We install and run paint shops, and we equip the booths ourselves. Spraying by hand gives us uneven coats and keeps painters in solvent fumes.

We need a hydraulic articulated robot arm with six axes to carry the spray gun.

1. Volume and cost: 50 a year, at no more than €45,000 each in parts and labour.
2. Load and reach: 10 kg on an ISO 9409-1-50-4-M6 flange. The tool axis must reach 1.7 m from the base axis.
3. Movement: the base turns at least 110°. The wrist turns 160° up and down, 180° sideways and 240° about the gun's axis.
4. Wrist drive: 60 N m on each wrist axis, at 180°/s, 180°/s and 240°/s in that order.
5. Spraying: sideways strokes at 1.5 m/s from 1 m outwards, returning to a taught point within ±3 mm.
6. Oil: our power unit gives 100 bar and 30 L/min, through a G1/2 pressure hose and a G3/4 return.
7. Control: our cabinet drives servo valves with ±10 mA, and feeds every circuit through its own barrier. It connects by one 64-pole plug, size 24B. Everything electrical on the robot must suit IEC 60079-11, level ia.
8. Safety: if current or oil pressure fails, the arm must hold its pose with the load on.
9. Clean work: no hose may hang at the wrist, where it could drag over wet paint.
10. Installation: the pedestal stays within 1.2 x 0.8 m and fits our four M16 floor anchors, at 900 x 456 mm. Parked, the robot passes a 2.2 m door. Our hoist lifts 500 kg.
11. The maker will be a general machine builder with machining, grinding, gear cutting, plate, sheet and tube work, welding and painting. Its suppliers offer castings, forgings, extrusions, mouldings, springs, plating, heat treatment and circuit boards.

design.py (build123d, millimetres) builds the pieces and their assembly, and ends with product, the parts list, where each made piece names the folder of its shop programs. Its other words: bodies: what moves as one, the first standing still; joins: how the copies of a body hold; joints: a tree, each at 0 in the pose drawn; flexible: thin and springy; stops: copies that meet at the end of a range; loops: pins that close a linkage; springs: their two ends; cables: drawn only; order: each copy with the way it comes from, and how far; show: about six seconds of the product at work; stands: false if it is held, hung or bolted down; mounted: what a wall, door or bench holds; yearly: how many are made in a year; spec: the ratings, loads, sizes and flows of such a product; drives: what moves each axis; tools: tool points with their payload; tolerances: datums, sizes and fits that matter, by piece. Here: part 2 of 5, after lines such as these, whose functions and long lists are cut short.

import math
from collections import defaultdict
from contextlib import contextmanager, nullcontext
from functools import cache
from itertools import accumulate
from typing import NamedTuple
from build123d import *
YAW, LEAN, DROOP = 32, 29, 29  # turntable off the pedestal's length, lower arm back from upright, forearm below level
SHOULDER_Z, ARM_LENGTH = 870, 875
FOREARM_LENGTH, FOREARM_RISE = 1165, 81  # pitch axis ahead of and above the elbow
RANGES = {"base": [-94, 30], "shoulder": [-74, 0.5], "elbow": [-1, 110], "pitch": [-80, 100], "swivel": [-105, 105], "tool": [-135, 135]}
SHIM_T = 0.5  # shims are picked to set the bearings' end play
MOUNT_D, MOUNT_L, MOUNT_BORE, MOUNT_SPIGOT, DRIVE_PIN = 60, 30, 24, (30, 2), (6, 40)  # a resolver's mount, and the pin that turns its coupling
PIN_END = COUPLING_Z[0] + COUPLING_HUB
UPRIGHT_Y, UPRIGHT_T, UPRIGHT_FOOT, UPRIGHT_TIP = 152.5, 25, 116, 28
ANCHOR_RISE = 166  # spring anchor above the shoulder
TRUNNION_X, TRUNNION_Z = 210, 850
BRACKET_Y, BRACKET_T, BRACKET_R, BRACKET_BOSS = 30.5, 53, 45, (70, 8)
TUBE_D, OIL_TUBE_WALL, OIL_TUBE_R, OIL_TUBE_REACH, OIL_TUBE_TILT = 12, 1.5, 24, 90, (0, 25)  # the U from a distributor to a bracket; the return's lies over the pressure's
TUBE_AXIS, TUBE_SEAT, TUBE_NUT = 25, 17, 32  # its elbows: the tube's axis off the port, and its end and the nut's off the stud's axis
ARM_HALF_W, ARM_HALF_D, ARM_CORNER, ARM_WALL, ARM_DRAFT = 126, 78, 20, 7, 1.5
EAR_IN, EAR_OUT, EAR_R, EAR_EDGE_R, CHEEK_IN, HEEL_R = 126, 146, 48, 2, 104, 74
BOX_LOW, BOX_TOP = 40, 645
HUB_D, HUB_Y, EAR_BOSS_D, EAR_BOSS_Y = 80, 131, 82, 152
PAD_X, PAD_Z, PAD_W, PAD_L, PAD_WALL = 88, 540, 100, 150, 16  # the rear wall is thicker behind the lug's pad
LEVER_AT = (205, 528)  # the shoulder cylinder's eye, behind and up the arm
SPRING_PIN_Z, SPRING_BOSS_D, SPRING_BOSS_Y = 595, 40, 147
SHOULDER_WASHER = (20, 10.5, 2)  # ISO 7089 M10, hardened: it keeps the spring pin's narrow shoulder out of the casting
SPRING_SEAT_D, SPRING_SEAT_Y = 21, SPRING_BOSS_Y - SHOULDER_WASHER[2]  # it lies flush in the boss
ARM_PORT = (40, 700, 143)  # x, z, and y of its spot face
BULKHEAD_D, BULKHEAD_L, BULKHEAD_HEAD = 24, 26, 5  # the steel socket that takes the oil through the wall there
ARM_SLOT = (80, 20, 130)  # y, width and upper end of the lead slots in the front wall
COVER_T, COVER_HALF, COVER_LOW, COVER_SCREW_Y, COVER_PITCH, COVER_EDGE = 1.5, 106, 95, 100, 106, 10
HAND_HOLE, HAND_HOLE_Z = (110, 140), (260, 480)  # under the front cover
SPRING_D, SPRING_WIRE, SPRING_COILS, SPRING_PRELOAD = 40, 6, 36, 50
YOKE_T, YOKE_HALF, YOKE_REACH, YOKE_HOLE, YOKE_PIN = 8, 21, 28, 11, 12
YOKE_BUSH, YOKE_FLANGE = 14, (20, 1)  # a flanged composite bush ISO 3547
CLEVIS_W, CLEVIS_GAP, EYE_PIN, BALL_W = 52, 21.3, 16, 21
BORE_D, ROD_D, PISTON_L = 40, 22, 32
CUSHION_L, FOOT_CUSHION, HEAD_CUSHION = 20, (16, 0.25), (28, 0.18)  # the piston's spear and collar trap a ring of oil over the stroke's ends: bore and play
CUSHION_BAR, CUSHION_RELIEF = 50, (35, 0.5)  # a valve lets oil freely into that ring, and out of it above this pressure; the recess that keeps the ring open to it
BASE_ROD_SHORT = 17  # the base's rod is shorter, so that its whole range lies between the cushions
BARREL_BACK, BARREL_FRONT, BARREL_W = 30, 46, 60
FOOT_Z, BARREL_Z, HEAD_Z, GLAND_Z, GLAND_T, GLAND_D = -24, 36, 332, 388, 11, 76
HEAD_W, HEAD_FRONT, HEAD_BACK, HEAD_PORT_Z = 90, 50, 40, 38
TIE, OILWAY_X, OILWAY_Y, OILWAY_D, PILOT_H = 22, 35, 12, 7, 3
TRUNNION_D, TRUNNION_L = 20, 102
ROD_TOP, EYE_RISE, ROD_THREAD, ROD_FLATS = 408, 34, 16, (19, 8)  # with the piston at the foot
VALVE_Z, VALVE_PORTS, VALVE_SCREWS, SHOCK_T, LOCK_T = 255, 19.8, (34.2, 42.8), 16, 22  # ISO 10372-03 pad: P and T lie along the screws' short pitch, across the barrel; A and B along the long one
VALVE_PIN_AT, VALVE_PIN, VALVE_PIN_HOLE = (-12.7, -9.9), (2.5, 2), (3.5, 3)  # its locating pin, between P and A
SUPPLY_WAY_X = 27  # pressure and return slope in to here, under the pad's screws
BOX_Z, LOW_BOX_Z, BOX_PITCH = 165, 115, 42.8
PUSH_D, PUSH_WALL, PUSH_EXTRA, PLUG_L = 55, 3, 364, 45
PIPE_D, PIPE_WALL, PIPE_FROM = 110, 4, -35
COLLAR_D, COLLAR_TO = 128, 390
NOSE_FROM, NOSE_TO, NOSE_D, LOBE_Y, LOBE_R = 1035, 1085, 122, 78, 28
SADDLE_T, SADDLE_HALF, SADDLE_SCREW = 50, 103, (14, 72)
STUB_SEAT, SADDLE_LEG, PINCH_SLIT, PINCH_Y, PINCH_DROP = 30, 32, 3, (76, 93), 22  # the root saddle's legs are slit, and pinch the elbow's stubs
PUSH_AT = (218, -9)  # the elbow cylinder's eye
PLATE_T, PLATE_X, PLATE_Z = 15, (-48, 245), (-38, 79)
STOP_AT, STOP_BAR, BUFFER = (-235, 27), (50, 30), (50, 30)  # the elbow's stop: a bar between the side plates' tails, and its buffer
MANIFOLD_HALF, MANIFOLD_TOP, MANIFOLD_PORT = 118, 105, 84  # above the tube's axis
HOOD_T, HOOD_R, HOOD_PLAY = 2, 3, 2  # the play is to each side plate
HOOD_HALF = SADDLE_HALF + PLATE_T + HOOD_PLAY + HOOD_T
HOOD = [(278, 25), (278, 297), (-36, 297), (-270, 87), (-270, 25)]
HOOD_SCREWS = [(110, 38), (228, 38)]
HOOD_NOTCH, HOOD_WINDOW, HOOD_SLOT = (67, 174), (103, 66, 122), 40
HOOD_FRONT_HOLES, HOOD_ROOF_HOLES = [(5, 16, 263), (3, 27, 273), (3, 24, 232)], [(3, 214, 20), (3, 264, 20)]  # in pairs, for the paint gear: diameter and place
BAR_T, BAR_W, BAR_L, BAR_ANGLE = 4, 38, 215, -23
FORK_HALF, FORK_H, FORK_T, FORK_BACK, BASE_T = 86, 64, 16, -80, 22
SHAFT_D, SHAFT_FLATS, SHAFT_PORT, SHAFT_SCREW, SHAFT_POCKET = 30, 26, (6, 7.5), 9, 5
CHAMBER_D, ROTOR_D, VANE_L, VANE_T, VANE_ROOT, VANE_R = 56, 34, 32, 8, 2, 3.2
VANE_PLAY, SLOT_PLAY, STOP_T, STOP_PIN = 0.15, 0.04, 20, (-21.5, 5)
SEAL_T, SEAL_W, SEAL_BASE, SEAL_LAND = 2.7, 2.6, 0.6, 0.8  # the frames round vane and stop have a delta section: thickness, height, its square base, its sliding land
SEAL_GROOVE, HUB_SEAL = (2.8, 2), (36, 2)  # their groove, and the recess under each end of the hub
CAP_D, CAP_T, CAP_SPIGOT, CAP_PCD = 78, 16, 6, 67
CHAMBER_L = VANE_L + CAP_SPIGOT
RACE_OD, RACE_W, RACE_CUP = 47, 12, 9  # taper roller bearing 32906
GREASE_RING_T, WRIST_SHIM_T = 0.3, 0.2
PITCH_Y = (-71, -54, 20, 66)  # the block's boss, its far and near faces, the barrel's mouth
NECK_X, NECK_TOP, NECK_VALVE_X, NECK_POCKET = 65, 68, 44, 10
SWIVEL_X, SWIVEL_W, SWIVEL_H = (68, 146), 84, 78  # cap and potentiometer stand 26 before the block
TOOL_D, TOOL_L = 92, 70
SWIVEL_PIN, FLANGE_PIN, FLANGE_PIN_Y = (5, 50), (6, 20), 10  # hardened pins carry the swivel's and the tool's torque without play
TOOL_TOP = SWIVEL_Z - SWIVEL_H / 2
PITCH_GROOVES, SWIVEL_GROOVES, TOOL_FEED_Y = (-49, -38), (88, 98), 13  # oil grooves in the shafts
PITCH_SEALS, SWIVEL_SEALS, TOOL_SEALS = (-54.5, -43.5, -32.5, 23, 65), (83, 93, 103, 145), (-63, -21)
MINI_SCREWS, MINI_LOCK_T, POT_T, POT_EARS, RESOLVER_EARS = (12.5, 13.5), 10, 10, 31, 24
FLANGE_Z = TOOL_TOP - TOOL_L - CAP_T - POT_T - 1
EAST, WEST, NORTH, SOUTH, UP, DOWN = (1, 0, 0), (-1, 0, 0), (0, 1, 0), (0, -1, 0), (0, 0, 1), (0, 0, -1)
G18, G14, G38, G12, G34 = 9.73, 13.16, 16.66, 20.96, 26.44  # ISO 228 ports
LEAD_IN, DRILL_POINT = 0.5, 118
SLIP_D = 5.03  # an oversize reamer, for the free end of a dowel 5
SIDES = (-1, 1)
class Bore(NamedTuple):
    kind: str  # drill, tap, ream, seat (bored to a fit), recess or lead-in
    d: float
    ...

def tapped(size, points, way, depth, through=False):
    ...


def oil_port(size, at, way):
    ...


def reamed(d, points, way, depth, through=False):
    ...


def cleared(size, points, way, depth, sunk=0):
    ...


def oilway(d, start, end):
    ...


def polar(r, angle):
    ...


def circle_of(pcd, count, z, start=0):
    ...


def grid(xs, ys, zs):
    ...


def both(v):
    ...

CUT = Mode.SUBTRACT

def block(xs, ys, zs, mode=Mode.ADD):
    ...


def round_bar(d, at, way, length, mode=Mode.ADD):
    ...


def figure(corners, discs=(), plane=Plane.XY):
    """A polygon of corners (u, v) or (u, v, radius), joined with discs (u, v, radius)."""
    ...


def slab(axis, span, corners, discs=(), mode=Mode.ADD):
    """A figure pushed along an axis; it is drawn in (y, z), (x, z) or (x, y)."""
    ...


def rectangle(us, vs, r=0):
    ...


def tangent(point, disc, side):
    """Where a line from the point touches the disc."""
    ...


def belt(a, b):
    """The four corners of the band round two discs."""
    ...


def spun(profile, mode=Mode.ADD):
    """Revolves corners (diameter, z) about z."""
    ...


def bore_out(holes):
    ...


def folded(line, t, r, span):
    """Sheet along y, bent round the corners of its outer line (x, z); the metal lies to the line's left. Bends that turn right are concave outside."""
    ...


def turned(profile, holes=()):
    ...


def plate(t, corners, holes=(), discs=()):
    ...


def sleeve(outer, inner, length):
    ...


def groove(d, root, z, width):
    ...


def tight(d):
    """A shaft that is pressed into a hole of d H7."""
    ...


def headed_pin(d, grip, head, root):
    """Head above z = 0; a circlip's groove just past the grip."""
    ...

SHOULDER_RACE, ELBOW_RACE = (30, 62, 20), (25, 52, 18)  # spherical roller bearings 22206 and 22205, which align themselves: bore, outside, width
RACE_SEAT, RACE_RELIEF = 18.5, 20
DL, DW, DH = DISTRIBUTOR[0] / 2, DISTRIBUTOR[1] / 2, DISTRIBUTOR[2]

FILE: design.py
OIL_TUBE_X, OIL_TUBE_HALF = (TRUNNION_X - BRACKET_R + DL) / 2, (TRUNNION_X - BRACKET_R - DL) / 2 - TUBE_AXIS


def make_oil_tube():  # both legs slide into their elbows at once, with the blocks bolted down
    left, right = both(OIL_TUBE_HALF)
    with BuildPart() as p:
        with BuildLine():
            FilletPolyline((left, TUBE_SEAT), (left, OIL_TUBE_REACH), (right, OIL_TUBE_REACH), (right, TUBE_SEAT), radius=OIL_TUBE_R)
        with BuildSketch(Plane((left, TUBE_SEAT, 0), z_dir=NORTH)):
            Circle(TUBE_D / 2)
            Circle(TUBE_D / 2 - OIL_TUBE_WALL, mode=CUT)
        sweep()
    return p.part


# ================================================================ lower arm: z up from the shoulder, +x to the rear
DRAFT = math.tan(math.radians(ARM_DRAFT))
ARM_ROWS = [(-90, ARM_HALF_W), (585, ARM_HALF_W), (610, ARM_HALF_W + 3), (655, EAR_OUT - 3), (680, EAR_OUT), (940, EAR_OUT)]
ROOM_ROWS = [(20, CHEEK_IN - 2), (50, CHEEK_IN - 2), (130, ARM_HALF_W - ARM_WALL), (590, ARM_HALF_W - ARM_WALL), (650, EAR_IN - 3), (675, EAR_IN - 3)]
SHOULDER_SPIGOT = 45
LEVER_SCREW, PAD_T = (36, 52), PAD_X - ARM_HALF_D + PAD_WALL
ARM_TOOLING = [h for s in SIDES for h in cleared(6, grid(both(24), [s * ARM_HALF_W], [-52]), (0, -s, 0), ARM_HALF_W - CHEEK_IN + 3)]  # hold it on the machine
REAR_TOOLING = cleared(6, grid([ARM_HALF_D], both(24), [z - 45 for z in HAND_HOLE_Z]), WEST, PAD_WALL + 1)  # and these while its pad is milled
COVER_SCREWS = cleared(5, grid(both(COVER_SCREW_Y), range(COVER_LOW + COVER_EDGE, BOX_TOP, COVER_PITCH), [COVER_T]), DOWN, COVER_T)
SPRING_SEATS = [Bore("recess", SPRING_SEAT_D, (0, s * SPRING_BOSS_Y, SPRING_PIN_Z), (0, -s, 0), SHOULDER_WASHER[2], cone=SPRING_SEAT_D + 2 * LEAD_IN) for s in SIDES]
ARM_HOLES = [
    *tapped(5, [(-ARM_HALF_D, *h.at[:2]) for h in COVER_SCREWS], EAST, ARM_WALL, True),
    *[Bore("seat", SHOULDER_SPIGOT, (0, s * HUB_Y, 0), (0, -s, 0), HUB_Y - CHEEK_IN + 3, True) for s in SIDES],
    *[Bore("seat", ELBOW_RACE[1], (0, s * EAR_BOSS_Y, ARM_LENGTH), (0, -s, 0), EAR_BOSS_Y - EAR_IN + 2, True) for s in SIDES],
    *[h for s in SIDES for h in tapped(5, [(x, s * EAR_BOSS_Y, ARM_LENGTH + z) for x, z, _ in circle_of(69, 4, 0, 45)], (0, -s, 0), 14)],
    *[Bore("tap", 10, (0, s * SPRING_SEAT_Y, SPRING_PIN_Z), (0, -s, 0), SPRING_SEAT_Y - ARM_HALF_W + ARM_WALL + 1, True) for s in SIDES], *SPRING_SEATS, *ARM_TOOLING, *REAR_TOOLING,
    *[Bore("recess", 48, (ARM_PORT[0], s * (EAR_OUT + 1), ARM_PORT[1]), (0, -s, 0), EAR_OUT + 1 - ARM_PORT[2]) for s in SIDES],
    *[Bore("tap", BULKHEAD_D, (ARM_PORT[0], s * ARM_PORT[2], ARM_PORT[1]), (0, -s, 0), ARM_PORT[2] - EAR_IN + 3, True) for s in SIDES],
    *tapped(10, grid([PAD_X], both(LEVER_SCREW[0]), [PAD_Z + z for z in both(LEVER_SCREW[1])]), WEST, PAD_T, True), Bore("ream", 10, (PAD_X, LEVER_SCREW[0], PAD_Z), WEST, PAD_T, True),
]


def arm_loft(rows, half_d, r):
    """Rounded box sections whose sides are drafted from the parting at x = 0."""
    def section(z, w):
        edge = w - half_d * DRAFT
        return figure([(half_d, -edge, r), (half_d, edge, r), (0, w), (-half_d, edge, r), (-half_d, -edge, r), (0, -w)], plane=Plane.XY.offset(z))
    with BuildPart() as p:
        loft([section(z, w) for z, w in rows], ruled=True)
    return p.part


def core_print(half_w, zs, r, reach=105):
    with BuildPart() as p:
        shrink = reach * DRAFT
        ends = [figure(rectangle(both(half_w - shrink), (zs[0] + shrink, zs[1] - shrink), r), plane=Plane.YZ.offset(x)) for x in both(reach)]
        loft([ends[0], figure(rectangle(both(half_w), zs, r), plane=Plane.YZ), ends[1]], ruled=True)
    return p.part


@cache
def arm_core():
    """The sand core: the room inside the box, the gaps between the cheeks and between the ears, the lead slots and the hand holes."""
    y, width, top = ARM_SLOT
    with BuildPart() as p:
        add(arm_loft(ROOM_ROWS, ARM_HALF_D - ARM_WALL, ARM_CORNER - ARM_WALL))
        slab("y", both(200), [(ARM_HALF_D, PAD_Z - PAD_L - 20), (ARM_HALF_D, 700), (ARM_HALF_D - PAD_WALL, 700), (ARM_HALF_D - PAD_WALL, PAD_Z - PAD_L + 45)], mode=CUT)
        add(core_print(CHEEK_IN, (-HEEL_R - 50, BOX_LOW), 12))
        add(core_print(EAR_IN, (BOX_TOP, ARM_LENGTH + EAR_R + 70), 30))
        for s in SIDES:
            extrude(figure(rectangle([s * y + v for v in both(width / 2)], (BOX_LOW - 30, top), width / 2 - 1), plane=Plane.YZ.offset(18 - ARM_HALF_D)), 30, dir=WEST, taper=2)
        for z in HAND_HOLE_Z:
            extrude(figure(rectangle(both(HAND_HOLE[0] / 2), [z + v for v in both(HAND_HOLE[1] / 2)], 35), plane=Plane.YZ.offset(18 - ARM_HALF_D)), 45, dir=WEST, taper=2)
    return p.part


ARM_BOSSES = (EAR_BOSS_D, EAR_BOSS_Y, ARM_LENGTH), (SPRING_BOSS_D, SPRING_BOSS_Y, SPRING_PIN_Z), (HUB_D, HUB_Y, 0)  # diameter, face, height


def arm_outside(stock=0):
    """The outer shape; `stock` is left on the faces that are milled, with draft."""
    heel, ear, wide = (0, 0, HEEL_R), (0, ARM_LENGTH, EAR_R), ARM_HALF_D + 6
    low, high = [(s * wide, 120) for s in SIDES], [(s * wide, 630) for s in SIDES]
    with BuildPart() as p:
        add(arm_loft(ARM_ROWS, ARM_HALF_D, ARM_CORNER))
        slab("y", both(200), [tangent(low[1], heel, -1), low[1], high[1], tangent(high[1], ear, 1), tangent(high[0], ear, -1), high[0], low[0], tangent(low[0], heel, 1)], [heel, ear], Mode.INTERSECT)
        fillet([e for e in p.edges() if e.center().Z > ARM_LENGTH and abs(e.center().Y) > EAR_IN], EAR_EDGE_R)  # runs on down the ears' flanks
        for d, y, z in ARM_BOSSES:
            ridge = [(-d, y + stock - d * DRAFT), (0, y + stock), (d, y + stock - d * DRAFT)]
            with BuildPart():
                round_bar(d, (0, -y - stock, z), NORTH, 2 * (y + stock))
                if stock:
                    slab("z", (z - d, z + d), ridge + [(-u, -v) for u, v in ridge], mode=Mode.INTERSECT)
        extrude(figure(rectangle(both(PAD_W / 2 + 1), [PAD_Z + z for z in both(PAD_L / 2 + 1)], 10), plane=Plane.YZ.offset(ARM_HALF_D - 1)), PAD_X - ARM_HALF_D + 1 + stock, taper=3)
    return p.part


def make_lower_arm():  # heat-treated to T6
    with BuildPart() as p:
        add(arm_outside())
        add(arm_core(), mode=CUT)
        bore_out(ARM_HOLES)
    return p.part


def make_arm_cover():
    """On the arm's front: x across it, y up it."""
    y, width, top = ARM_SLOT
    with BuildPart() as p:
        slab("z", (0, COVER_T), rectangle(both(COVER_HALF), (COVER_LOW, BOX_TOP), 4))
        for s in SIDES:
            slab("z", (0, COVER_T), rectangle([s * y + v for v in both(width / 2)], (0, top), width / 2 - 1), mode=CUT)
        bore_out(COVER_SCREWS)
    return p.part


def stub_profile(spigot, length, collar, steps, race):
    """Its spigot goes in up to z = 0; collar and shoulder, then the journal. The resolver's drive pin is pressed into its end."""
    rise, end = sum(steps), sum(steps) + GREASE_RING_T + race[2] - 0.5
    return [(0, -length), (round(spigot) - 1, -length), (spigot, 2 - length), (spigot, 0), (collar, 0), (collar, steps[0]), (race[0] + 6, steps[0]), (race[0] + 6, rise),
            (race[0], rise), (race[0], end - 1), (race[0] - 2, end), (0, end)]


def drive_pin_seat(stub, reach):
    """`reach` runs from the stub's collar to the foot of the resolver's mount."""
    end = stub[-1][1]
    return reamed(DRIVE_PIN[0], [(0, 0, end)], DOWN, end + DRIVE_PIN[1] - reach - PIN_END + 0.5)


SHOULDER_RACE_Y, ELBOW_RACE_Y = UPRIGHT_Y - UPRIGHT_T / 2 + RACE_SEAT - SHIM_T, EAR_BOSS_Y - 5  # the bearings' outer faces
EAR_CAP_T, ELBOW_SPIGOT = 10, STUB_SEAT - 0.02
SHOULDER_STUB = stub_profile(tight(SHOULDER_SPIGOT), HUB_Y - CHEEK_IN, 66, (4, SHOULDER_RACE_Y - SHOULDER_RACE[2] - GREASE_RING_T - HUB_Y - 4), SHOULDER_RACE)
ELBOW_STUB = stub_profile(ELBOW_SPIGOT, 48, 48, (9, ELBOW_RACE_Y - ELBOW_RACE[2] - GREASE_RING_T - SADDLE_HALF - PLATE_T - 9), ELBOW_RACE)
SHOULDER_STUB_HOLES = drive_pin_seat(SHOULDER_STUB, UPRIGHT_Y + UPRIGHT_T / 2 - HUB_Y)
ELBOW_STUB_HOLES = [*drive_pin_seat(ELBOW_STUB, EAR_BOSS_Y + EAR_CAP_T - SADDLE_HALF - PLATE_T), *tapped(5, grid(both(7.5), [0], [ELBOW_STUB[-1][1]]), DOWN, 10)]  # two M5 screws draw it out with its bearing


def make_shoulder_stub():
    return turned(SHOULDER_STUB, SHOULDER_STUB_HOLES)


def make_elbow_stub():
    return turned(ELBOW_STUB, ELBOW_STUB_HOLES)


EAR_CAP_SCREWS = cleared(5, circle_of(69, 4, EAR_CAP_T, 45), DOWN, EAR_CAP_T, 5.5)
MOUNT_FLOOR = EAR_CAP_T - MOUNT_SPIGOT[1] - 0.5
RESOLVER_CAP_HOLES = [*EAR_CAP_SCREWS, Bore("drill", 8, (0, 0, EAR_CAP_T), DOWN, EAR_CAP_T + 2, True), *tapped(4, grid(both(RESOLVER_EARS), [0], [EAR_CAP_T]), DOWN, 7.5)]


def ear_cap_rim(spigot):
    d = ELBOW_RACE[1]
    return [(0, -2), (d - 7, -2), (d - 7, -spigot), (d - 1, -spigot), (d - 0.06, 0.5 - spigot), (d - 0.06, 0), (EAR_BOSS_D, 0), (EAR_BOSS_D, EAR_CAP_T - 1), (EAR_BOSS_D - 2, EAR_CAP_T)]


EAR_CAP = [*ear_cap_rim(EAR_BOSS_Y - ELBOW_RACE_Y + BAR_T - SHIM_T), (0, EAR_CAP_T)]
RESOLVER_CAP = [*ear_cap_rim(EAR_BOSS_Y - ELBOW_RACE_Y), (MOUNT_SPIGOT[0] + 1, EAR_CAP_T), (MOUNT_SPIGOT[0], EAR_CAP_T - 0.5), (MOUNT_SPIGOT[0], MOUNT_FLOOR), (0, MOUNT_FLOOR)]


def make_ear_cap():
    return turned(EAR_CAP, EAR_CAP_SCREWS)


def make_resolver_cap():
    return turned(RESOLVER_CAP, RESOLVER_CAP_HOLES)


BAR_THREADS = tapped(5, grid((BAR_L - 14, BAR_L - 90), [0], [BAR_T]), DOWN, BAR_T, True)
BAR_SCREWS = cleared(5, [h.at for h in BAR_THREADS], DOWN, BAR_T)


def make_terminal_bar():
    holes = [*cleared(5, circle_of(69, 4, BAR_T, 45 + BAR_ANGLE), DOWN, BAR_T), Bore("drill", ELBOW_RACE[1] + 0.5, (0, 0, BAR_T), DOWN, BAR_T, True), *BAR_SCREWS]
    return plate(BAR_T, [(0, -BAR_W / 2), (BAR_L, -BAR_W / 2, 3), (BAR_L, BAR_W / 2, 3), (0, BAR_W / 2)], holes, [(0, 0, EAR_BOSS_D / 2)])


LEVER_FOOT, LEVER_EYE = (16, 94, 140), (LEVER_AT[0] - PAD_X, LEVER_AT[1] - PAD_Z, 24)
LEVER_SCREWS = cleared(10, grid([LEVER_FOOT[0]], both(LEVER_SCREW[0]), both(LEVER_SCREW[1])), WEST, LEVER_FOOT[0])
LEVER_DOWEL = Bore("ream", 10, (LEVER_FOOT[0], LEVER_SCREW[0], 0), WEST, LEVER_FOOT[0], True)  # shares the cylinder's thrust with the screws' friction
ELBOW = Pos(0, 0, ARM_LENGTH) * Rot(0, 0, 180) * Rot(0, LEAN + DROOP, 0)
BUFFER_SEAT = Plane(Pos(-PAD_X, 0, -PAD_Z) * ELBOW * Rot(0, -RANGES["elbow"][1], 0) * Pos(STOP_AT[0], 0, STOP_AT[1] - BUFFER[1]))  # the stop bar meets the buffer at the end of the elbow's range
BUFFER_THREAD = Bore("tap", 10, tuple(BUFFER_SEAT.origin), tuple(-BUFFER_SEAT.z_dir), 28)
HORN = [(p.X, p.Z) for u in both(BUFFER[0] / 2 + 2) for p in [BUFFER_SEAT.origin + BUFFER_SEAT.x_dir * u]]
LEVER_HOLES = [*LEVER_SCREWS, LEVER_DOWEL, BUFFER_THREAD, Bore("ream", EYE_PIN, (LEVER_EYE[0], -CLEVIS_W / 2, LEVER_EYE[1]), NORTH, CLEVIS_W, True)]


def make_shoulder_lug():
    t, w, length = LEVER_FOOT
    low, waist, high = (t, -length / 2), (65, -42, 40), (0, length / 2)
    with BuildPart() as p:
        block((0, t), both(w / 2), both(length / 2))
        slab("y", both(CLEVIS_W / 2), [low, waist, tangent(waist, LEVER_EYE, 1), tangent(HORN[0], LEVER_EYE, -1), *HORN, high], [LEVER_EYE])
        block((LEVER_EYE[0] - 26, 200), both(CLEVIS_GAP / 2), both(length), CUT)
        bore_out(LEVER_HOLES)
    return p.part


EYE_PIN_PROFILE, ANCHOR_PIN_PROFILE = headed_pin(EYE_PIN, CLEVIS_W, 24, 15.2), headed_pin(YOKE_PIN, UPRIGHT_T, 30, 11.5)


def make_eye_pin():
    return turned(EYE_PIN_PROFILE)


def make_anchor_pin():
    return turned(ANCHOR_PIN_PROFILE)


YOKE_HOLES = [Bore("ream", YOKE_BUSH, (0, 0, 0), UP, YOKE_T, True), *[Bore("drill", YOKE_HOLE, (x, YOKE_REACH, YOKE_T), DOWN, YOKE_T, True) for x in both(YOKE_HALF)]]


def make_spring_yoke():
    eye, left, right = (0, 0, 15), (-YOKE_HALF, YOKE_REACH, 13), (YOKE_HALF, YOKE_REACH, 13)
    return plate(YOKE_T, [*belt(eye, right)[:2], right[:2], left[:2], *belt(left, eye)[:2]], YOKE_HOLES, [eye, left, right])


SPRING_RUN = Vector(polar(SPRING_PIN_Z, 90 - LEAN)) - Vector(0, ANCHOR_RISE)
HOOK_INSET = YOKE_REACH + (YOKE_HOLE - SPRING_WIRE) / 2 - 0.5
SPRING_L = round(SPRING_RUN.length - 2 * HOOK_INSET, 1)


def make_balance_spring():  # its hooks hang in the yokes; they are not drawn
    return sleeve(SPRING_D, SPRING_D - 2 * SPRING_WIRE, SPRING_L)


# ================================================================ cylinders
BARREL_L, HEAD_H = HEAD_Z - BARREL_Z, GLAND_Z - HEAD_Z
OILWAYS = [(OILWAY_X, y) for y in (-OILWAY_Y, 0, OILWAY_Y)]  # pressure and return outside; between them the way to the rod's side, 1 narrower
FOOT_WAY = oilway(10, (OILWAY_X, 0, 0), (OILWAY_X, 0, 126))  # from the other end, the way to the piston's side; it goes on in a narrower step
FACE_RING, FACE_GROOVE = (44, 2), (43.6, 49, 1.5)
PORT_CORD, PORT_RECESS = 1.5, 1.1  # the O-ring round an oil way, and its recess's depth
FOOT_RINGS, HEAD_RINGS = [(*FOOT_WAY.at[:2], FOOT_WAY.d)], [(*at, OILWAY_D) for at in OILWAYS]


def chamfered(xs, ys, c):
    return [p for x, y, sx, sy in ((xs[0], ys[0], 1, 1), (xs[1], ys[0], -1, 1), (xs[1], ys[1], -1, -1), (xs[0], ys[1], 1, -1)) for p in [(x, y + sy * c), (x + sx * c, y)][::sx * sy]]


def supply_way(side):
    """From the head's face to the pad's pressure or return port."""
    mouth, port = Vector(OILWAY_X, side * OILWAY_Y, BARREL_L), Vector(SUPPLY_WAY_X, side * VALVE_PORTS / 2, PAD_Z0)
    run = (port - mouth).normalized()
    return oilway(OILWAY_D, mouth - run, port + run * 3)


BARREL_SECTION = rectangle((-BARREL_BACK, BARREL_FRONT), both(BARREL_W / 2))
PAD_Z0 = VALVE_Z - BARREL_Z
VALVE_THREADS = tapped(5, grid([BARREL_FRONT], both(VALVE_SCREWS[0] / 2), [PAD_Z0 + z for z in both(VALVE_SCREWS[1] / 2)]), WEST, 12)
BOX_THREADS = tapped(5, grid([BARREL_FRONT], both(BOX_PITCH / 2), [BOX_Z - BARREL_Z]), WEST, 12)
LEAD_THREADS = tapped(5, grid([BARREL_FRONT], both(BOX_PITCH / 2), [LOW_BOX_Z - BARREL_Z]), WEST, 12)
BARREL_BORE = Bore("seat", BORE_D, (0, 0, BARREL_L), DOWN, BARREL_L, True, cone=BORE_D + 2, slope=30)
BARREL_HOLES = [
    BARREL_BORE, BARREL_BORE._replace(kind="lead-in", at=(0, 0, 0), way=UP, depth=3, through=False),
    *tapped(6, grid(both(TIE), both(TIE), [0]), UP, 22), *tapped(6, grid(both(TIE), both(TIE), [BARREL_L]), DOWN, 22), *VALVE_THREADS, *BOX_THREADS, *LEAD_THREADS,
    *map(supply_way, SIDES), oilway(OILWAY_D - 1, (OILWAY_X, 0, BARREL_L), (OILWAY_X, 0, PAD_Z0 - 3 + VALVE_PORTS / 2)),
    FOOT_WAY, oilway(OILWAY_D, FOOT_WAY.point(FOOT_WAY.depth), (OILWAY_X, 0, PAD_Z0 + 1 - VALVE_PORTS / 2)),
    *[oilway(5, (BARREL_FRONT, y, PAD_Z0 + z), (SUPPLY_WAY_X if round(y) else OILWAY_X, y, PAD_Z0 + z)) for y, z, _ in circle_of(VALVE_PORTS, 4, 0)],
    *[Bore("drill", VALVE_PIN_HOLE[0], (BARREL_FRONT, s * VALVE_PIN_AT[0], PAD_Z0 + s * VALVE_PIN_AT[1]), WEST, VALVE_PIN_HOLE[1], pointed=True) for s in SIDES],  # the elbow's valves stand the other way round
]


def make_cylinder_barrel():
    with BuildPart() as p:
        slab("z", (0, BARREL_L), BARREL_SECTION)
        bore_out(BARREL_HOLES)
    return p.part


def barrel_face(z, way, rings):
    """The end that meets the barrel: a pilot for the bore, and seats for its O-rings."""
    inward = tuple(-Vector(way))
    round_bar(FACE_GROOVE[1], (0, 0, z), inward, FACE_GROOVE[2], CUT)
    round_bar(FACE_GROOVE[0], (0, 0, z), inward, FACE_GROOVE[2])
    round_bar(BORE_D - 0.04, (0, 0, z), way, PILOT_H)
    for x, y, bore in rings:
        round_bar(bore + 2 * PORT_CORD, (x, y, z), inward, PORT_RECESS, CUT)


def cushion_cavity(at):
    """For a cushion valve: its thread, the chamber that is open to the trapped ring, and its nose's seat, which opens behind the spear or collar."""
    return [Bore("tap", G14, at, EAST, 10.5), Bore("drill", 9, at, EAST, 17, pointed=True), Bore("ream", 6, at, EAST, 23, True)]


FOOT_SCREWS = cleared(6, grid(both(TIE), both(TIE), [FOOT_Z]), UP, BARREL_Z - FOOT_Z, 7)
FOOT_CROSS = oilway(6, (BARREL_FRONT, 0, 17.5), (4, 0, 17.5))
FOOT_CAVITY = cushion_cavity((-BARREL_BACK, 0, FOOT_CROSS.at[2]))
CYLINDER_FOOT_HOLES = [
    *FOOT_SCREWS, Bore("ream", TRUNNION_D, (0, -BARREL_W / 2, 0), NORTH, BARREL_W, True), FOOT_CROSS, oilway(5.5, (OILWAY_X, 0, BARREL_Z), (OILWAY_X, 0, FOOT_CROSS.at[2])),
    Bore("recess", CUSHION_RELIEF[0], (0, 0, BARREL_Z + PILOT_H), DOWN, CUSHION_RELIEF[1]), Bore("seat", FOOT_CUSHION[0], (0, 0, BARREL_Z + PILOT_H - CUSHION_RELIEF[1]), DOWN, CUSHION_L + 4.5),
    *FOOT_CAVITY, oilway(4, (-15, 0, BARREL_Z + PILOT_H - CUSHION_RELIEF[1]), FOOT_CAVITY[0].point(15)),
]


def make_cylinder_foot():
    with BuildPart() as p:
        slab("z", (FOOT_Z, BARREL_Z), BARREL_SECTION)
        barrel_face(BARREL_Z, UP, FOOT_RINGS)
        bore_out(CYLINDER_FOOT_HOLES)
    return p.part


TRUNNION_PROFILE = [(0, -TRUNNION_L / 2), *[(d, s * z) for s in SIDES for d, z in [(TRUNNION_D - 2, TRUNNION_L / 2), (TRUNNION_D - 0.04, TRUNNION_L / 2 - 1), (TRUNNION_D - 0.04, BARREL_W / 2), (tight(TRUNNION_D), BARREL_W / 2 - 1)][::-s]], (0, TRUNNION_L / 2)]


def make_trunnion_pin():
    return turned(TRUNNION_PROFILE)


GLAND_SPIGOT, ROD_SEAL, WIPER = (34, 19.5), (ROD_D, 30, 5), (30, 4)
HEAD_PORTS = [oil_port(G38, (OILWAY_X, s * HEAD_W / 2, HEAD_PORT_Z), (0, -s, 0)) for s in SIDES]
HEAD_CROSS = oilway(6, (HEAD_FRONT, 0, 20.5), (12, 0, 20.5))
TEST_PORT = oil_port(G18, (HEAD_FRONT, 0, HEAD_PORT_Z + 2), WEST)

HEAD_SPOT_FACE = Bore("recess", 26, (-HEAD_BACK, 0, HEAD_CROSS.at[2]), EAST, 4)
HEAD_CAVITY = cushion_cavity(tuple(HEAD_SPOT_FACE.point(HEAD_SPOT_FACE.depth)))
CYLINDER_HEAD_HOLES = [
    Bore("recess", CUSHION_RELIEF[0], (0, 0, -PILOT_H), UP, CUSHION_RELIEF[1]), HEAD_SPOT_FACE, *HEAD_CAVITY, oilway(3, (-17, 0, -PILOT_H - 0.5), HEAD_CAVITY[0].point(15)),
    *cleared(6, grid(both(TIE), both(TIE), [HEAD_H]), DOWN, HEAD_H), Bore("seat", GLAND_SPIGOT[0], (0, 0, HEAD_H), DOWN, GLAND_SPIGOT[1]),
    Bore("seat", ROD_SEAL[1], (0, 0, HEAD_H - GLAND_SPIGOT[1]), DOWN, ROD_SEAL[2] + 0.5), Bore("seat", HEAD_CUSHION[0], (0, 0, CUSHION_RELIEF[1] - PILOT_H), UP, CUSHION_L + 6.5), Bore("drill", ROD_D + 0.5, (0, 0, -PILOT_H), UP, HEAD_H + PILOT_H, True),
    *HEAD_PORTS, HEAD_CROSS, TEST_PORT, oilway(4, TEST_PORT.at, (OILWAY_X, 0, TEST_PORT.at[2])),
    *[oilway(8, h.at, h.point(HEAD_W / 2 - OILWAY_Y + 1)) for h in HEAD_PORTS], *[oilway(OILWAY_D - (y == 0), (x, y, 0), (x, y, HEAD_PORT_Z + 2 * (y == 0))) for x, y in OILWAYS],
]


def make_cylinder_head():
    with BuildPart() as p:
        slab("z", (0, HEAD_H), [(-HEAD_BACK, -22), (-22, -HEAD_BACK), (10, -HEAD_W / 2), (HEAD_FRONT, -HEAD_W / 2, 3), (HEAD_FRONT, HEAD_W / 2, 3), (10, HEAD_W / 2), (-22, HEAD_BACK), (-HEAD_BACK, 22)])
        barrel_face(0, DOWN, HEAD_RINGS)
        bore_out(CYLINDER_HEAD_HOLES)
    return p.part


GLAND_END = 0.3 - GLAND_SPIGOT[1]  # it seats on its flange only
GLAND_PROFILE = [
    (ROD_D + 1, GLAND_END), (GLAND_SPIGOT[0] - 1, GLAND_END), (GLAND_SPIGOT[0] - 0.04, GLAND_END + 0.5), (GLAND_SPIGOT[0] - 0.04, 0), (GLAND_D, 0), (GLAND_D, GLAND_T - 1), (GLAND_D - 2, GLAND_T),
    (WIPER[0] + 1, GLAND_T), (WIPER[0], GLAND_T - 0.5), (WIPER[0], GLAND_T - WIPER[1]), (ROD_D + 1, GLAND_T - WIPER[1]), (ROD_D + 0.06, GLAND_T - WIPER[1] - 0.5), (ROD_D + 0.06, GLAND_END + 0.5),
]
GLAND_SCREWS = cleared(6, grid(both(TIE), both(TIE), [GLAND_T]), DOWN, GLAND_T, 6.5)


def make_rod_gland():
    return turned(GLAND_PROFILE, GLAND_SCREWS)


def cushion(d, z, way):
    """A spear or collar, from its root at z to its tapered nose."""
    return [(d, z), (d, z + way * (CUSHION_L - 3)), (d - 1, z + way * CUSHION_L)]


PISTON_D, PISTON_SEAL, GUIDE_RING, GUIDE_Z = BORE_D - 0.5, (32, 4), (36.9, 4), (6, PISTON_L - 6)  # seal and guide rings: root, width
PISTON_TOP = PISTON_L + CUSHION_L
PISTON_GROOVES = sorted([(PISTON_L / 2, *PISTON_SEAL), *[(z, *GUIDE_RING) for z in GUIDE_Z]])
PISTON_PROFILE = [
    (0, -CUSHION_L), *cushion(FOOT_CUSHION[0] - FOOT_CUSHION[1], 0, -1)[::-1], (PISTON_D - 1, 0), (PISTON_D, 0.5), *[p for z, root, w in PISTON_GROOVES for p in groove(PISTON_D, root, z, w + 0.2)],
    (PISTON_D, PISTON_L - 0.5), (PISTON_D - 1, PISTON_L), *cushion(HEAD_CUSHION[0] - HEAD_CUSHION[1], PISTON_L, 1), (0, PISTON_TOP),
]
PISTON_THREAD = Bore("tap", ROD_THREAD, (0, 0, PISTON_TOP), DOWN, 23)  # blind, so that no oil passes along it
PISTON_HOLES = [PISTON_THREAD, *[oilway(4, (x, 0, 0), (x, 0, 5)) for x in both(13)]]  # and two for a pin spanner


def make_piston():
    return turned(PISTON_PROFILE, PISTON_HOLES)


ROD_L, ROD_STUD = ROD_TOP - BARREL_Z - PILOT_H - PISTON_TOP, 20
BASE_ROD_L = ROD_L - BASE_ROD_SHORT


def rod_profile(length):
    return [(0, -ROD_STUD), (13, -ROD_STUD), (ROD_THREAD, 1.5 - ROD_STUD), (ROD_THREAD, -3), (13, -3), (13, 0), (ROD_D - 1, 0), (ROD_D, 0.5), (ROD_D, length - 1.5), (ROD_D - 1.5, length), (0, length)]


def rod_socket(length):
    return Bore("tap", ROD_THREAD, (0, 0, length), DOWN, 36)


def cylinder_rod(length):
    with BuildPart() as p:
        spun(rod_profile(length))
        for s in SIDES:
            block((s * ROD_FLATS[0] / 2, s * ROD_D), both(ROD_D), (length - ROD_FLATS[1], length), CUT)
        bore_out([rod_socket(length)])
    return p.part


def make_piston_rod():
    return cylinder_rod(ROD_L)


def make_base_rod():
    return cylinder_rod(BASE_ROD_L)


PLUG_SPIGOT = 18
PLUG_PROFILE = [(0, -PLUG_SPIGOT), (PUSH_D - 2 * PUSH_WALL - 2, -PLUG_SPIGOT), (PUSH_D - 2 * PUSH_WALL - 0.2, 1 - PLUG_SPIGOT), (PUSH_D - 2 * PUSH_WALL - 0.2, 0), (PUSH_D, 0), (PUSH_D, 8), (28, PLUG_L), (0, PLUG_L)]
PLUG_HOLES = tapped(ROD_THREAD, [(0, 0, PLUG_L)], DOWN, 36)
NUT_T = 8
PUSH_L = PUSH_EXTRA - NUT_T - 2 * PLUG_L


def make_push_tube():
    return sleeve(PUSH_D, PUSH_D - 2 * PUSH_WALL, PUSH_L)


def make_push_tube_end():
    return turned(PLUG_PROFILE, PLUG_HOLES)


LEAD_T, LEAD_LINE = 2, [(0, 24), (0, 0), (70, 0), (70, -30)]
LEAD_SCREWS = cleared(5, grid([LEAD_T], both(BOX_PITCH / 2), [15]), WEST, LEAD_T)
LEAD_SOCKETS = [Bore("drill", 16.5, (50, y, 0), UP, LEAD_T, True) for y in both(18)]


def make_lead_bracket():
    with BuildPart() as p:
        folded(LEAD_LINE, LEAD_T, LEAD_T, both(38))
        bore_out([*LEAD_SCREWS, *LEAD_SOCKETS])
    return p.part


# ================================================================ forearm
PIPE_L = NOSE_TO - 6 - PIPE_FROM
COLLAR_L = COLLAR_TO - PUSH_AT[0] - SADDLE_T / 2
COLLAR_PROFILE = [(PIPE_D + 2, 0), (COLLAR_D, 0), (COLLAR_D, COLLAR_L - 5), (COLLAR_D - 8, COLLAR_L), (PIPE_D + 2, COLLAR_L), (PIPE_D + 0.3, COLLAR_L - 1), (PIPE_D + 0.3, 1)]
PIPE_DOWEL = Bore("ream", 10, (PIPE_D / 2, 0, -PIPE_FROM), WEST, PIPE_WALL + 1, True)  # fixes reach and roll; it is reamed after welding, from the nose's face and dowel holes


def make_forearm_tube():
    return turned(rectangle((PIPE_D - 2 * PIPE_WALL, PIPE_D), (0, PIPE_L)), [PIPE_DOWEL])


def make_forearm_collar():
    return turned(COLLAR_PROFILE)


NOSE_L, LOBE_SCREW = NOSE_TO - NOSE_FROM, (75, 16.5)
NOSE_SCREWS = cleared(6, grid(both(LOBE_SCREW[0]), both(LOBE_SCREW[1]), [0]), UP, NOSE_L, 10)
NOSE_DOWELS = reamed(5, grid(both(65), [LOBE_SCREW[1]], [NOSE_L]), DOWN, 10.5)
NOSE_HOLES = [*NOSE_SCREWS, *NOSE_DOWELS, Bore("recess", PIPE_D + 0.3, (0, 0, 0), UP, NOSE_L - 6)]
NOSE_WINDOW = rectangle(both(48), both(30), 24)


def make_forearm_nose():
    """Its axis is z; x runs across the forearm."""
    with BuildPart() as p:
        with BuildSketch() as s:
            Circle(NOSE_D / 2)
            with Locations((-LOBE_Y, 0), (LOBE_Y, 0)):
                Circle(LOBE_R)
            fillet([v for v in s.vertices() if abs(v.Y) > 1], 12)
        extrude(amount=NOSE_L)
        slab("z", (0, NOSE_L), NOSE_WINDOW, mode=CUT)
        bore_out(NOSE_HOLES)
    return p.part


SPLIT, PLATE_SCREW = 1, (13, 62)
SADDLE_THREADS = [
    *tapped(8, grid(both(SADDLE_SCREW[0]), both(SADDLE_SCREW[1]), [-SPLIT]), DOWN, 20),
    *[h for s in SIDES for h in tapped(8, grid(both(PLATE_SCREW[0]), [s * SADDLE_HALF], [PLATE_SCREW[1] - FOREARM_RISE]), (0, -s, 0), 18)],
]
STUB_SEATS = [Bore("seat", STUB_SEAT, (0, s * SADDLE_HALF, -FOREARM_RISE), (0, -s, 0), 35) for s in SIDES]
SADDLE_ARCH, SLIT_TOP = -74, -76
SADDLE_DOWEL = Bore("ream", PIPE_DOWEL.d, (0, 0, SADDLE_ARCH), UP, 1 - SADDLE_ARCH - PIPE_D / 2, True)
PINCH_JAW = (SADDLE_T - PINCH_SLIT) / 2
PINCH_SCREWS = cleared(8, grid([-SADDLE_T / 2], [s * y for s in SIDES for y in PINCH_Y], [-FOREARM_RISE - PINCH_DROP]), EAST, PINCH_JAW)
ROOT_SADDLE_HOLES = [*SADDLE_THREADS, SADDLE_DOWEL, *STUB_SEATS, *PINCH_SCREWS, *tapped(8, [(SADDLE_T / 2, *h.at[1:]) for h in PINCH_SCREWS], WEST, PINCH_JAW, True)]
PUSH_Z = PUSH_AT[1] - FOREARM_RISE
EYE_SADDLE_HOLES = [*SADDLE_THREADS, Bore("ream", EYE_PIN, (0, CLEVIS_W / 2, PUSH_Z), SOUTH, CLEVIS_W, True)]


def cradle():
    round_bar(PIPE_D, (-SADDLE_T, 0, 0), EAST, 2 * SADDLE_T, CUT)


def make_root_saddle():  # carries the elbow stubs
    low = -FOREARM_RISE - SADDLE_LEG
    with BuildPart() as p:
        slab("x", both(SADDLE_T / 2), [(-SADDLE_HALF, -SPLIT), (-SADDLE_HALF, low, 4), (-62, low, 12), (-40, SADDLE_ARCH, 12), (40, SADDLE_ARCH, 12), (62, low, 12), (SADDLE_HALF, low, 4), (SADDLE_HALF, -SPLIT)])
        cradle()
        block(both(PINCH_SLIT / 2), both(SADDLE_HALF), (low, SLIT_TOP), CUT)
        bore_out(ROOT_SADDLE_HOLES)
    return p.part


def make_eye_saddle():  # carries the elbow cylinder's eye
    half, r = CLEVIS_W / 2, SADDLE_T / 2
    side = [(half, PUSH_Z - r), (half, -70, 8.5), (60, -70, 12), (SADDLE_HALF, -45, 6), (SADDLE_HALF, -SPLIT)]
    with BuildPart() as p:
        slab("x", both(r), [*side, *[(-y, *rest) for y, *rest in side[::-1]]])
        slab("y", both(SADDLE_HALF), rectangle(both(r), (PUSH_Z, 0)), [(0, PUSH_Z, r)], Mode.INTERSECT)
        slab("x", both(SADDLE_T), rectangle(both(CLEVIS_GAP / 2), (PUSH_Z - 40, PUSH_Z + 24), 8.5), mode=CUT)
        cradle()
        bore_out(EYE_SADDLE_HOLES)
    return p.part


CLAMP_TOP = 72
CLAMP_SCREWS = cleared(8, grid(both(SADDLE_SCREW[0]), both(SADDLE_SCREW[1]), [42]), DOWN, 42 - SPLIT)


def make_saddle_cap():
    with BuildPart() as p:
        slab("x", both(SADDLE_T / 2), [(-SADDLE_HALF + 2, SPLIT), (SADDLE_HALF - 2, SPLIT), (SADDLE_HALF - 2, 42, 3), (62, 42, 6), (52, CLAMP_TOP + 14, 6), (-52, CLAMP_TOP + 14, 6), (-62, 42, 6), (-SADDLE_HALF + 2, 42, 3)])
        cradle()
        bore_out(CLAMP_SCREWS)
    return p.part


MANIFOLD_SCREWS = cleared(8, grid(both(SADDLE_SCREW[0]), both(SADDLE_SCREW[1]), [MANIFOLD_TOP]), DOWN, MANIFOLD_TOP - SPLIT, 20)
MANIFOLD_INLETS = [oil_port(G38, (0, s * MANIFOLD_HALF, MANIFOLD_PORT), (0, -s, 0)) for s in SIDES]
MANIFOLD_OUTLETS = [oil_port(G18, at, EAST) for at in grid([-SADDLE_T / 2], both(24), [MANIFOLD_PORT])]
MANIFOLD_HOLES = [*MANIFOLD_SCREWS, *MANIFOLD_INLETS, *MANIFOLD_OUTLETS, *[oilway(8, h.at, h.point(MANIFOLD_HALF - 20)) for h in MANIFOLD_INLETS], *[oilway(6, h.at, h.point(SADDLE_T / 2)) for h in MANIFOLD_OUTLETS]]


def make_elbow_manifold():  # also the root saddle's cap
    with BuildPart() as p:
        slab("x", both(SADDLE_T / 2), rectangle(both(MANIFOLD_HALF), (SPLIT, MANIFOLD_TOP), 3))
        cradle()
        bore_out(MANIFOLD_HOLES)
    return p.part


STOP_BAR_Z = STOP_AT[1] + STOP_BAR[1] / 2
STOP_BAR_HOLES = [h for z, way in ((0, UP), (2 * SADDLE_HALF, DOWN)) for h in tapped(8, grid(both(PLATE_SCREW[0]), [0], [z]), way, 18)]


def make_stop_bar():
    return plate(2 * SADDLE_HALF, rectangle(both(STOP_BAR[0] / 2), both(STOP_BAR[1] / 2)), STOP_BAR_HOLES)


def side_plate_screws(hand):
    pairs = (0, PLATE_SCREW[1]), (PUSH_AT[0], PLATE_SCREW[1]), (STOP_AT[0], STOP_BAR_Z)
    return cleared(8, [(x + dx, z, PLATE_T * (hand > 0)) for x, z in pairs for dx in both(PLATE_SCREW[0])], (0, 0, -hand), PLATE_T, 8.5)


def side_plate_holes(hand):
    top = PLATE_T * (hand > 0)
    return [*side_plate_screws(hand), Bore("recess", 30.3, (0, 0, top), (0, 0, -hand), PLATE_T, True), *tapped(6, [(*at, top) for at in HOOD_SCREWS], (0, 0, -hand), PLATE_T, True)]


def side_plate(hand):
    (x0, x1), (z0, z1), tail = PLATE_X, PLATE_Z, STOP_AT[0] - STOP_BAR[0] / 2
    return plate(PLATE_T, [(x0, z0, 36), (x1 - 45, z0, 20), (x1, 15, 10), (x1, z1, 5), (tail, z1, 15), (tail, STOP_AT[1], 3), (x0, STOP_AT[1], 25)], side_plate_holes(hand))


def make_near_side_plate():
    return side_plate(-1)


def make_far_side_plate():
    return side_plate(1)


HOOD_IN = HOOD_HALF - HOOD_T


def make_hood_roof():
    (half, top), (reach, low, high), front = HOOD_NOTCH, HOOD_WINDOW, HOOD[0][0]
    with BuildPart() as p:
        folded(HOOD, HOOD_T, HOOD_R, both(HOOD_IN))
        slab("x", (front - 10, front + 1), rectangle(both(half), (0, top), 2), mode=CUT)
        slab("x", (front - 10, front + 1), rectangle(both(reach), (low, high), 2), mode=CUT)
        for s in SIDES:
            for d, y, z in HOOD_FRONT_HOLES:
                round_bar(d, (front + 1, s * y, z), WEST, 2 * HOOD_T, CUT)
            for d, x, y in HOOD_ROOF_HOLES:
                round_bar(d, (x, s * y, HOOD[1][1] + 1), DOWN, 2 * HOOD_T, CUT)
    return p.part


def make_hood_side():
    top = FOREARM_RISE + MANIFOLD_PORT
    with BuildPart() as p:
        slab("z", (0, HOOD_T), [HOOD[0], *[(*c, HOOD_R + HOOD_T) for c in HOOD[1:-1]], HOOD[-1]])
        slab("z", (-1, HOOD_T + 1), rectangle(both(HOOD_SLOT / 2), (0, top)), [(0, top, HOOD_SLOT / 2)], CUT)
        bore_out([Bore("drill", 8, (*at, HOOD_T), DOWN, HOOD_T, True) for at in HOOD_SCREWS])
    return p.part


# ================================================================ wrist
PORT_U, PORT_V = SHAFT_PORT
SMALL_RING, SMALL_RECESS = (4, 1), (6.2, 0.75)
BASE_MID, BASE_VALVE_Y = FORK_BACK + BASE_T / 2, 22
FORK_SCREW_Z, FORK_DOWEL, FORK_MIDDLE_X = both(25), (BASE_MID + 5.5, 16.5), -63
BASE_INLETS = [oil_port(G18, (FORK_BACK, y, z), EAST) for y, z in ((-16, PORT_V), (-36, -PORT_V))]
BASE_VALVE_THREADS = tapped(3, grid([FORK_BACK], [BASE_VALVE_Y + y for y in both(MINI_SCREWS[0])], both(MINI_SCREWS[1])), EAST, 6)
LEAD_HOLE = Bore("drill", 11, (FORK_BACK, -7, 22), EAST, BASE_T, True, cone=13)  # the leads slide through it as the wrist pitches
SPLITTER_THREAD = Bore("tap", 5, (FORK_BACK, -10, -18), EAST, 10)
BASE_DOWEL, BASE_SLOT = reamed(SLIP_D, [(FORK_BACK, *h.at[:2]) for h in NOSE_DOWELS], EAST, 11)  # a hole locates it on the nose, and a slot clocks it
WRIST_BASE_HOLES = [
    *[h for s in SIDES for h in tapped(6, grid([BASE_MID], [s * FORK_HALF], FORK_SCREW_Z), (0, -s, 0), 16)], *[Bore("tap", 4, (FORK_MIDDLE_X, s * FORK_HALF, 0), (0, -s, 0), 11) for s in SIDES],
    *tapped(6, grid([FORK_BACK], both(LOBE_SCREW[0]), both(LOBE_SCREW[1])), EAST, 13), *BASE_INLETS, *BASE_VALVE_THREADS, SPLITTER_THREAD,
    BASE_DOWEL, *[h for s in SIDES for h in reamed(SLIP_D, grid(FORK_DOWEL[:1], [s * FORK_HALF], both(FORK_DOWEL[1])), (0, -s, 0), 9)],
    LEAD_HOLE, LEAD_HOLE._replace(kind="lead-in", at=tuple(LEAD_HOLE.point(BASE_T)), way=WEST, depth=2, through=False),
    *[oilway(5, (BASE_MID, FORK_HALF, z), (BASE_MID, BASE_VALVE_Y + PORT_U - 1, z)) for z in both(PORT_V)],  # to the pitch vane
    *[oilway(7.5, (BASE_MID, -FORK_HALF, z), (BASE_MID, BASE_VALVE_Y - PORT_U + 1, z)) for z in both(PORT_V)],  # pressure and return
    *[oilway(4, at, (BASE_MID, *at[1:])) for at in grid([FORK_BACK], [BASE_VALVE_Y + y for y in both(PORT_U)], both(PORT_V))],
]


def make_wrist_base():
    with BuildPart() as p:
        block((FORK_BACK, FORK_BACK + BASE_T), both(FORK_HALF), both(FORK_H / 2))
        (x, y, z), r = BASE_SLOT.at, BASE_SLOT.d / 2
        slab("x", (x, x + BASE_SLOT.depth), rectangle((y - r - 0.5, y + r + 0.5), (z - r, z + r), 2.2), mode=CUT)
        bore_out(WRIST_BASE_HOLES)
    return p.part


def shaft_end(clearance=0.06):
    """The outline of a vane shaft's end, with its two flats across x, as a socket."""
    with BuildSketch() as s:
        Circle((SHAFT_D + clearance) / 2)
        Rectangle(SHAFT_FLATS + clearance, 2 * SHAFT_D, mode=Mode.INTERSECT)
    return s.sketch


def shaft_socket(plane, depth):
    extrude(plane * shaft_end(), -depth, dir=plane.z_dir, mode=CUT)


CHEEK_WAY_Z = 10.5
CHEEK_SCREWS = cleared(6, grid([BASE_MID], FORK_SCREW_Z, [FORK_T]), DOWN, FORK_T)
CHEEK_MIDDLE_SCREW = cleared(4, [(FORK_MIDDLE_X, 0, FORK_T)], DOWN, FORK_T)
CHEEK_SHAFT_SCREWS = cleared(5, grid(both(SHAFT_SCREW), [0], [FORK_T]), DOWN, FORK_T - SHAFT_POCKET)
CHEEK_SMALL_SCREWS = cleared(4, grid([0], both(10), [FORK_T]), DOWN, FORK_T - SHAFT_POCKET)
CHEEK_DOWELS = reamed(5, grid(FORK_DOWEL[:1], both(FORK_DOWEL[1]), [0]), UP, 12.5)
CHEEK_WAYS = [oilway(6, (FORK_BACK, y, CHEEK_WAY_Z), (-PORT_U, y, CHEEK_WAY_Z)) for y in both(PORT_V)]
CHEEK_HOLES = [
    *CHEEK_SCREWS, *CHEEK_MIDDLE_SCREW, *CHEEK_SHAFT_SCREWS, *CHEEK_SMALL_SCREWS, Bore("drill", 4, (0, 0, FORK_T), DOWN, FORK_T - SHAFT_POCKET, True), *CHEEK_DOWELS, *CHEEK_WAYS,
    *[Bore("drill", 4, (-PORT_U, y, SHAFT_POCKET), UP, CHEEK_WAY_Z - SHAFT_POCKET, sink=SMALL_RECESS, pointed=True) for y in both(PORT_V)],
    *[Bore("drill", 5, (BASE_MID, y, 0), UP, CHEEK_WAY_Z, sink=(10.5, 1.1), pointed=True) for y in both(PORT_V)],
]


def make_wrist_cheek():
    """Its inner face lies on z = 0, x points forward."""
    r = FORK_H / 2
    with BuildPart() as p:
        slab("z", (0, FORK_T), [(FORK_BACK, -r), (16, -r), (r, -14), (r, 14), (16, r), (FORK_BACK, r)])
        shaft_socket(Plane((0, 0, 0), x_dir=EAST, z_dir=DOWN), SHAFT_POCKET)
        bore_out(CHEEK_HOLES)
    return p.part


CLIP_GAP = GREASE_RING_T + WRIST_SHIM_T


class Shaft(NamedTuple):
    """A vane shaft along z, in the wrist's own sizes; the vane points along +x."""
    ends: tuple
    vane: float  # its middle
    seals: tuple
    grooves: tuple
    clips: tuple  # the outer faces of its two bearings; a circlip holds each, over a grease ring and a shim
    flats: tuple  # length at each end

    @property
    def profile(self):
        rings = [(self.vane, ROTOR_D, VANE_L - 2 * VANE_PLAY), *[(z, 26.9, 2.7) for z in self.seals], *[(z, 26, 4) for z in self.grooves],
                 *[(z + s * (CLIP_GAP + 0.8), 28.6, 1.6) for s, z in zip(SIDES, self.clips)]]
        low, high = self.ends
        return [(0, low), (SHAFT_D - 1, low), (SHAFT_D, low + 0.5), *[p for z, d, w in sorted(rings) for p in groove(SHAFT_D, d, z, w)], (SHAFT_D, high - 0.5), (SHAFT_D - 1, high), (0, high)]

    def threads(self):
        return [h for z, way, flat in zip(self.ends, (UP, DOWN), self.flats) if flat for h in tapped(5, grid(both(SHAFT_SCREW), [0], [z]), way, 11)]

    def passage(self, end, sx, sy, z):
        """A drilling from one end to z, and a hole across from it: beside the vane, or into a groove."""
        d = SHAFT_D if z in self.grooves else ROTOR_D
        port, mouth = (sx * PORT_U, sy * PORT_V), polar(d / 2 + 0.6, math.degrees(math.atan2(sy * 0.9, sx)))
        return [oilway(4, (*port, self.ends[end]), (*port, z)), oilway(3, (*mouth, z), (*port, z))]


TOOL_MOUTH = TOOL_TOP - TOOL_L
TOOL_RACE_Z = TOOL_MOUTH + CHAMBER_L + 12
PITCH_SHAFT = Shaft(both(FORK_HALF + SHAFT_POCKET), PITCH_Y[3] - CAP_SPIGOT - VANE_L / 2, PITCH_SEALS, PITCH_GROOVES, (PITCH_Y[0], PITCH_Y[3] + CAP_T), (SHAFT_POCKET + 0.5,) * 2)
SWIVEL_SHAFT = Shaft((NECK_X - NECK_POCKET, SWIVEL_X[1] + CAP_T + POT_T), SWIVEL_X[1] - CAP_SPIGOT - VANE_L / 2, SWIVEL_SEALS, SWIVEL_GROOVES, (SWIVEL_X[0], SWIVEL_X[1] + CAP_T), (NECK_POCKET + 0.5, 0))
TOOL_SHAFT = Shaft((FLANGE_Z - 6, TOOL_RACE_Z + RACE_W + 5), TOOL_MOUTH + CAP_SPIGOT + VANE_L / 2, TOOL_SEALS, (), (TOOL_MOUTH - CAP_T, TOOL_RACE_Z + RACE_W), (6.5, 0))
PITCH_SHAFT_HOLES = [
    *PITCH_SHAFT.threads(), *[Bore("tap", 4, (*h.at[:2], z), way, 11) for z, way in zip(PITCH_SHAFT.ends, (UP, DOWN)) for h in CHEEK_SMALL_SCREWS],
    *[h for s, z in zip(SIDES, PITCH_GROOVES) for h in PITCH_SHAFT.passage(1, 1, s, PITCH_SHAFT.vane + 8) + PITCH_SHAFT.passage(0, 1, s, z)],
]
SWIVEL_PIN_X = NECK_X - NECK_POCKET / 2
SWIVEL_SHAFT_HOLES = [
    *SWIVEL_SHAFT.threads(), Bore("ream", SWIVEL_PIN[0], (0, SHAFT_D / 2, SWIVEL_PIN_X), SOUTH, SHAFT_D, True),
    *[h for s, z in zip(SIDES, SWIVEL_GROOVES) for h in SWIVEL_SHAFT.passage(0, 1, s, SWIVEL_SHAFT.vane - 13) + SWIVEL_SHAFT.passage(0, -1, s, z)],
]
TOOL_SHAFT_HOLES = [*TOOL_SHAFT.threads(), *reamed(FLANGE_PIN[0], grid([0], both(FLANGE_PIN_Y), TOOL_SHAFT.ends[:1]), UP, 12)]


def vane_shaft(shaft, holes):
    with BuildPart() as p:
        spun(shaft.profile)
        slab("x", (VANE_ROOT, SHAFT_D), rectangle(both(VANE_T / 2), [shaft.vane + z for z in both(VANE_L / 2)], VANE_R), mode=CUT)
        for z, way, length in zip(shaft.ends, (1, -1), shaft.flats):
            for s in SIDES * bool(length):
                block((s * SHAFT_FLATS / 2, s * SHAFT_D), both(SHAFT_D), (z, z + way * length), CUT)
        bore_out(holes)
    return p.part


def make_pitch_shaft():
    return vane_shaft(PITCH_SHAFT, PITCH_SHAFT_HOLES)


def make_swivel_shaft():
    return vane_shaft(SWIVEL_SHAFT, SWIVEL_SHAFT_HOLES)


def make_tool_shaft():
    return vane_shaft(TOOL_SHAFT, TOOL_SHAFT_HOLES)


VANE_SHOULDER, VANE_HALF = ROTOR_D / 2 + SLOT_PLAY, VANE_L / 2 - VANE_PLAY
SEAL_TIP, SEAL_END = CHAMBER_D / 2 - VANE_PLAY - SEAL_GROOVE[1], VANE_HALF - SEAL_GROOVE[1]
VANE_CORE, STOP_CORE = (VANE_ROOT + SEAL_GROOVE[1], SEAL_TIP), (-SEAL_TIP, -ROTOR_D / 2 - VANE_PLAY - SEAL_GROOVE[1])  # what the seal's groove leaves, along x


def seal_groove(core):
    with BuildPart() as p:
        block(both(CHAMBER_D), both(SEAL_GROOVE[0] / 2), both(VANE_L))
        block(core, both(VANE_T), both(SEAL_END), CUT)
    return p.part


def seal_frame(core):
    """Moulded nitrile rubber, 90 Shore A, with square corners. It is squeezed by a sixth of its height, and its base fills the groove's width."""
    rows = (-SEAL_T / 2, SEAL_BASE), (-SEAL_LAND / 2, SEAL_W), (SEAL_LAND / 2, SEAL_W), (SEAL_T / 2, SEAL_BASE)
    with BuildPart() as p:
        loft([figure(rectangle((core[0] - out, core[1] + out), both(SEAL_END + out)), plane=Plane.XY.offset(z)) for z, out in rows], ruled=True)
        block(core, both(SEAL_END), both(SEAL_T), CUT)
    return p.part


def make_vane_seal():
    return seal_frame(VANE_CORE)


def make_stop_seal():
    return seal_frame(STOP_CORE)


def make_vane():
    half = VANE_T / 2 - SLOT_PLAY
    with BuildPart() as p:
        round_bar(CHAMBER_D - 2 * VANE_PLAY, (0, 0, -VANE_HALF), UP, 2 * VANE_HALF)
        block((VANE_SHOULDER, CHAMBER_D), both(half), both(VANE_L), Mode.INTERSECT)
        slab("x", (VANE_ROOT, VANE_SHOULDER), rectangle(both(half), both(VANE_HALF), VANE_R))
        add(seal_groove(VANE_CORE), mode=CUT)
    return p.part
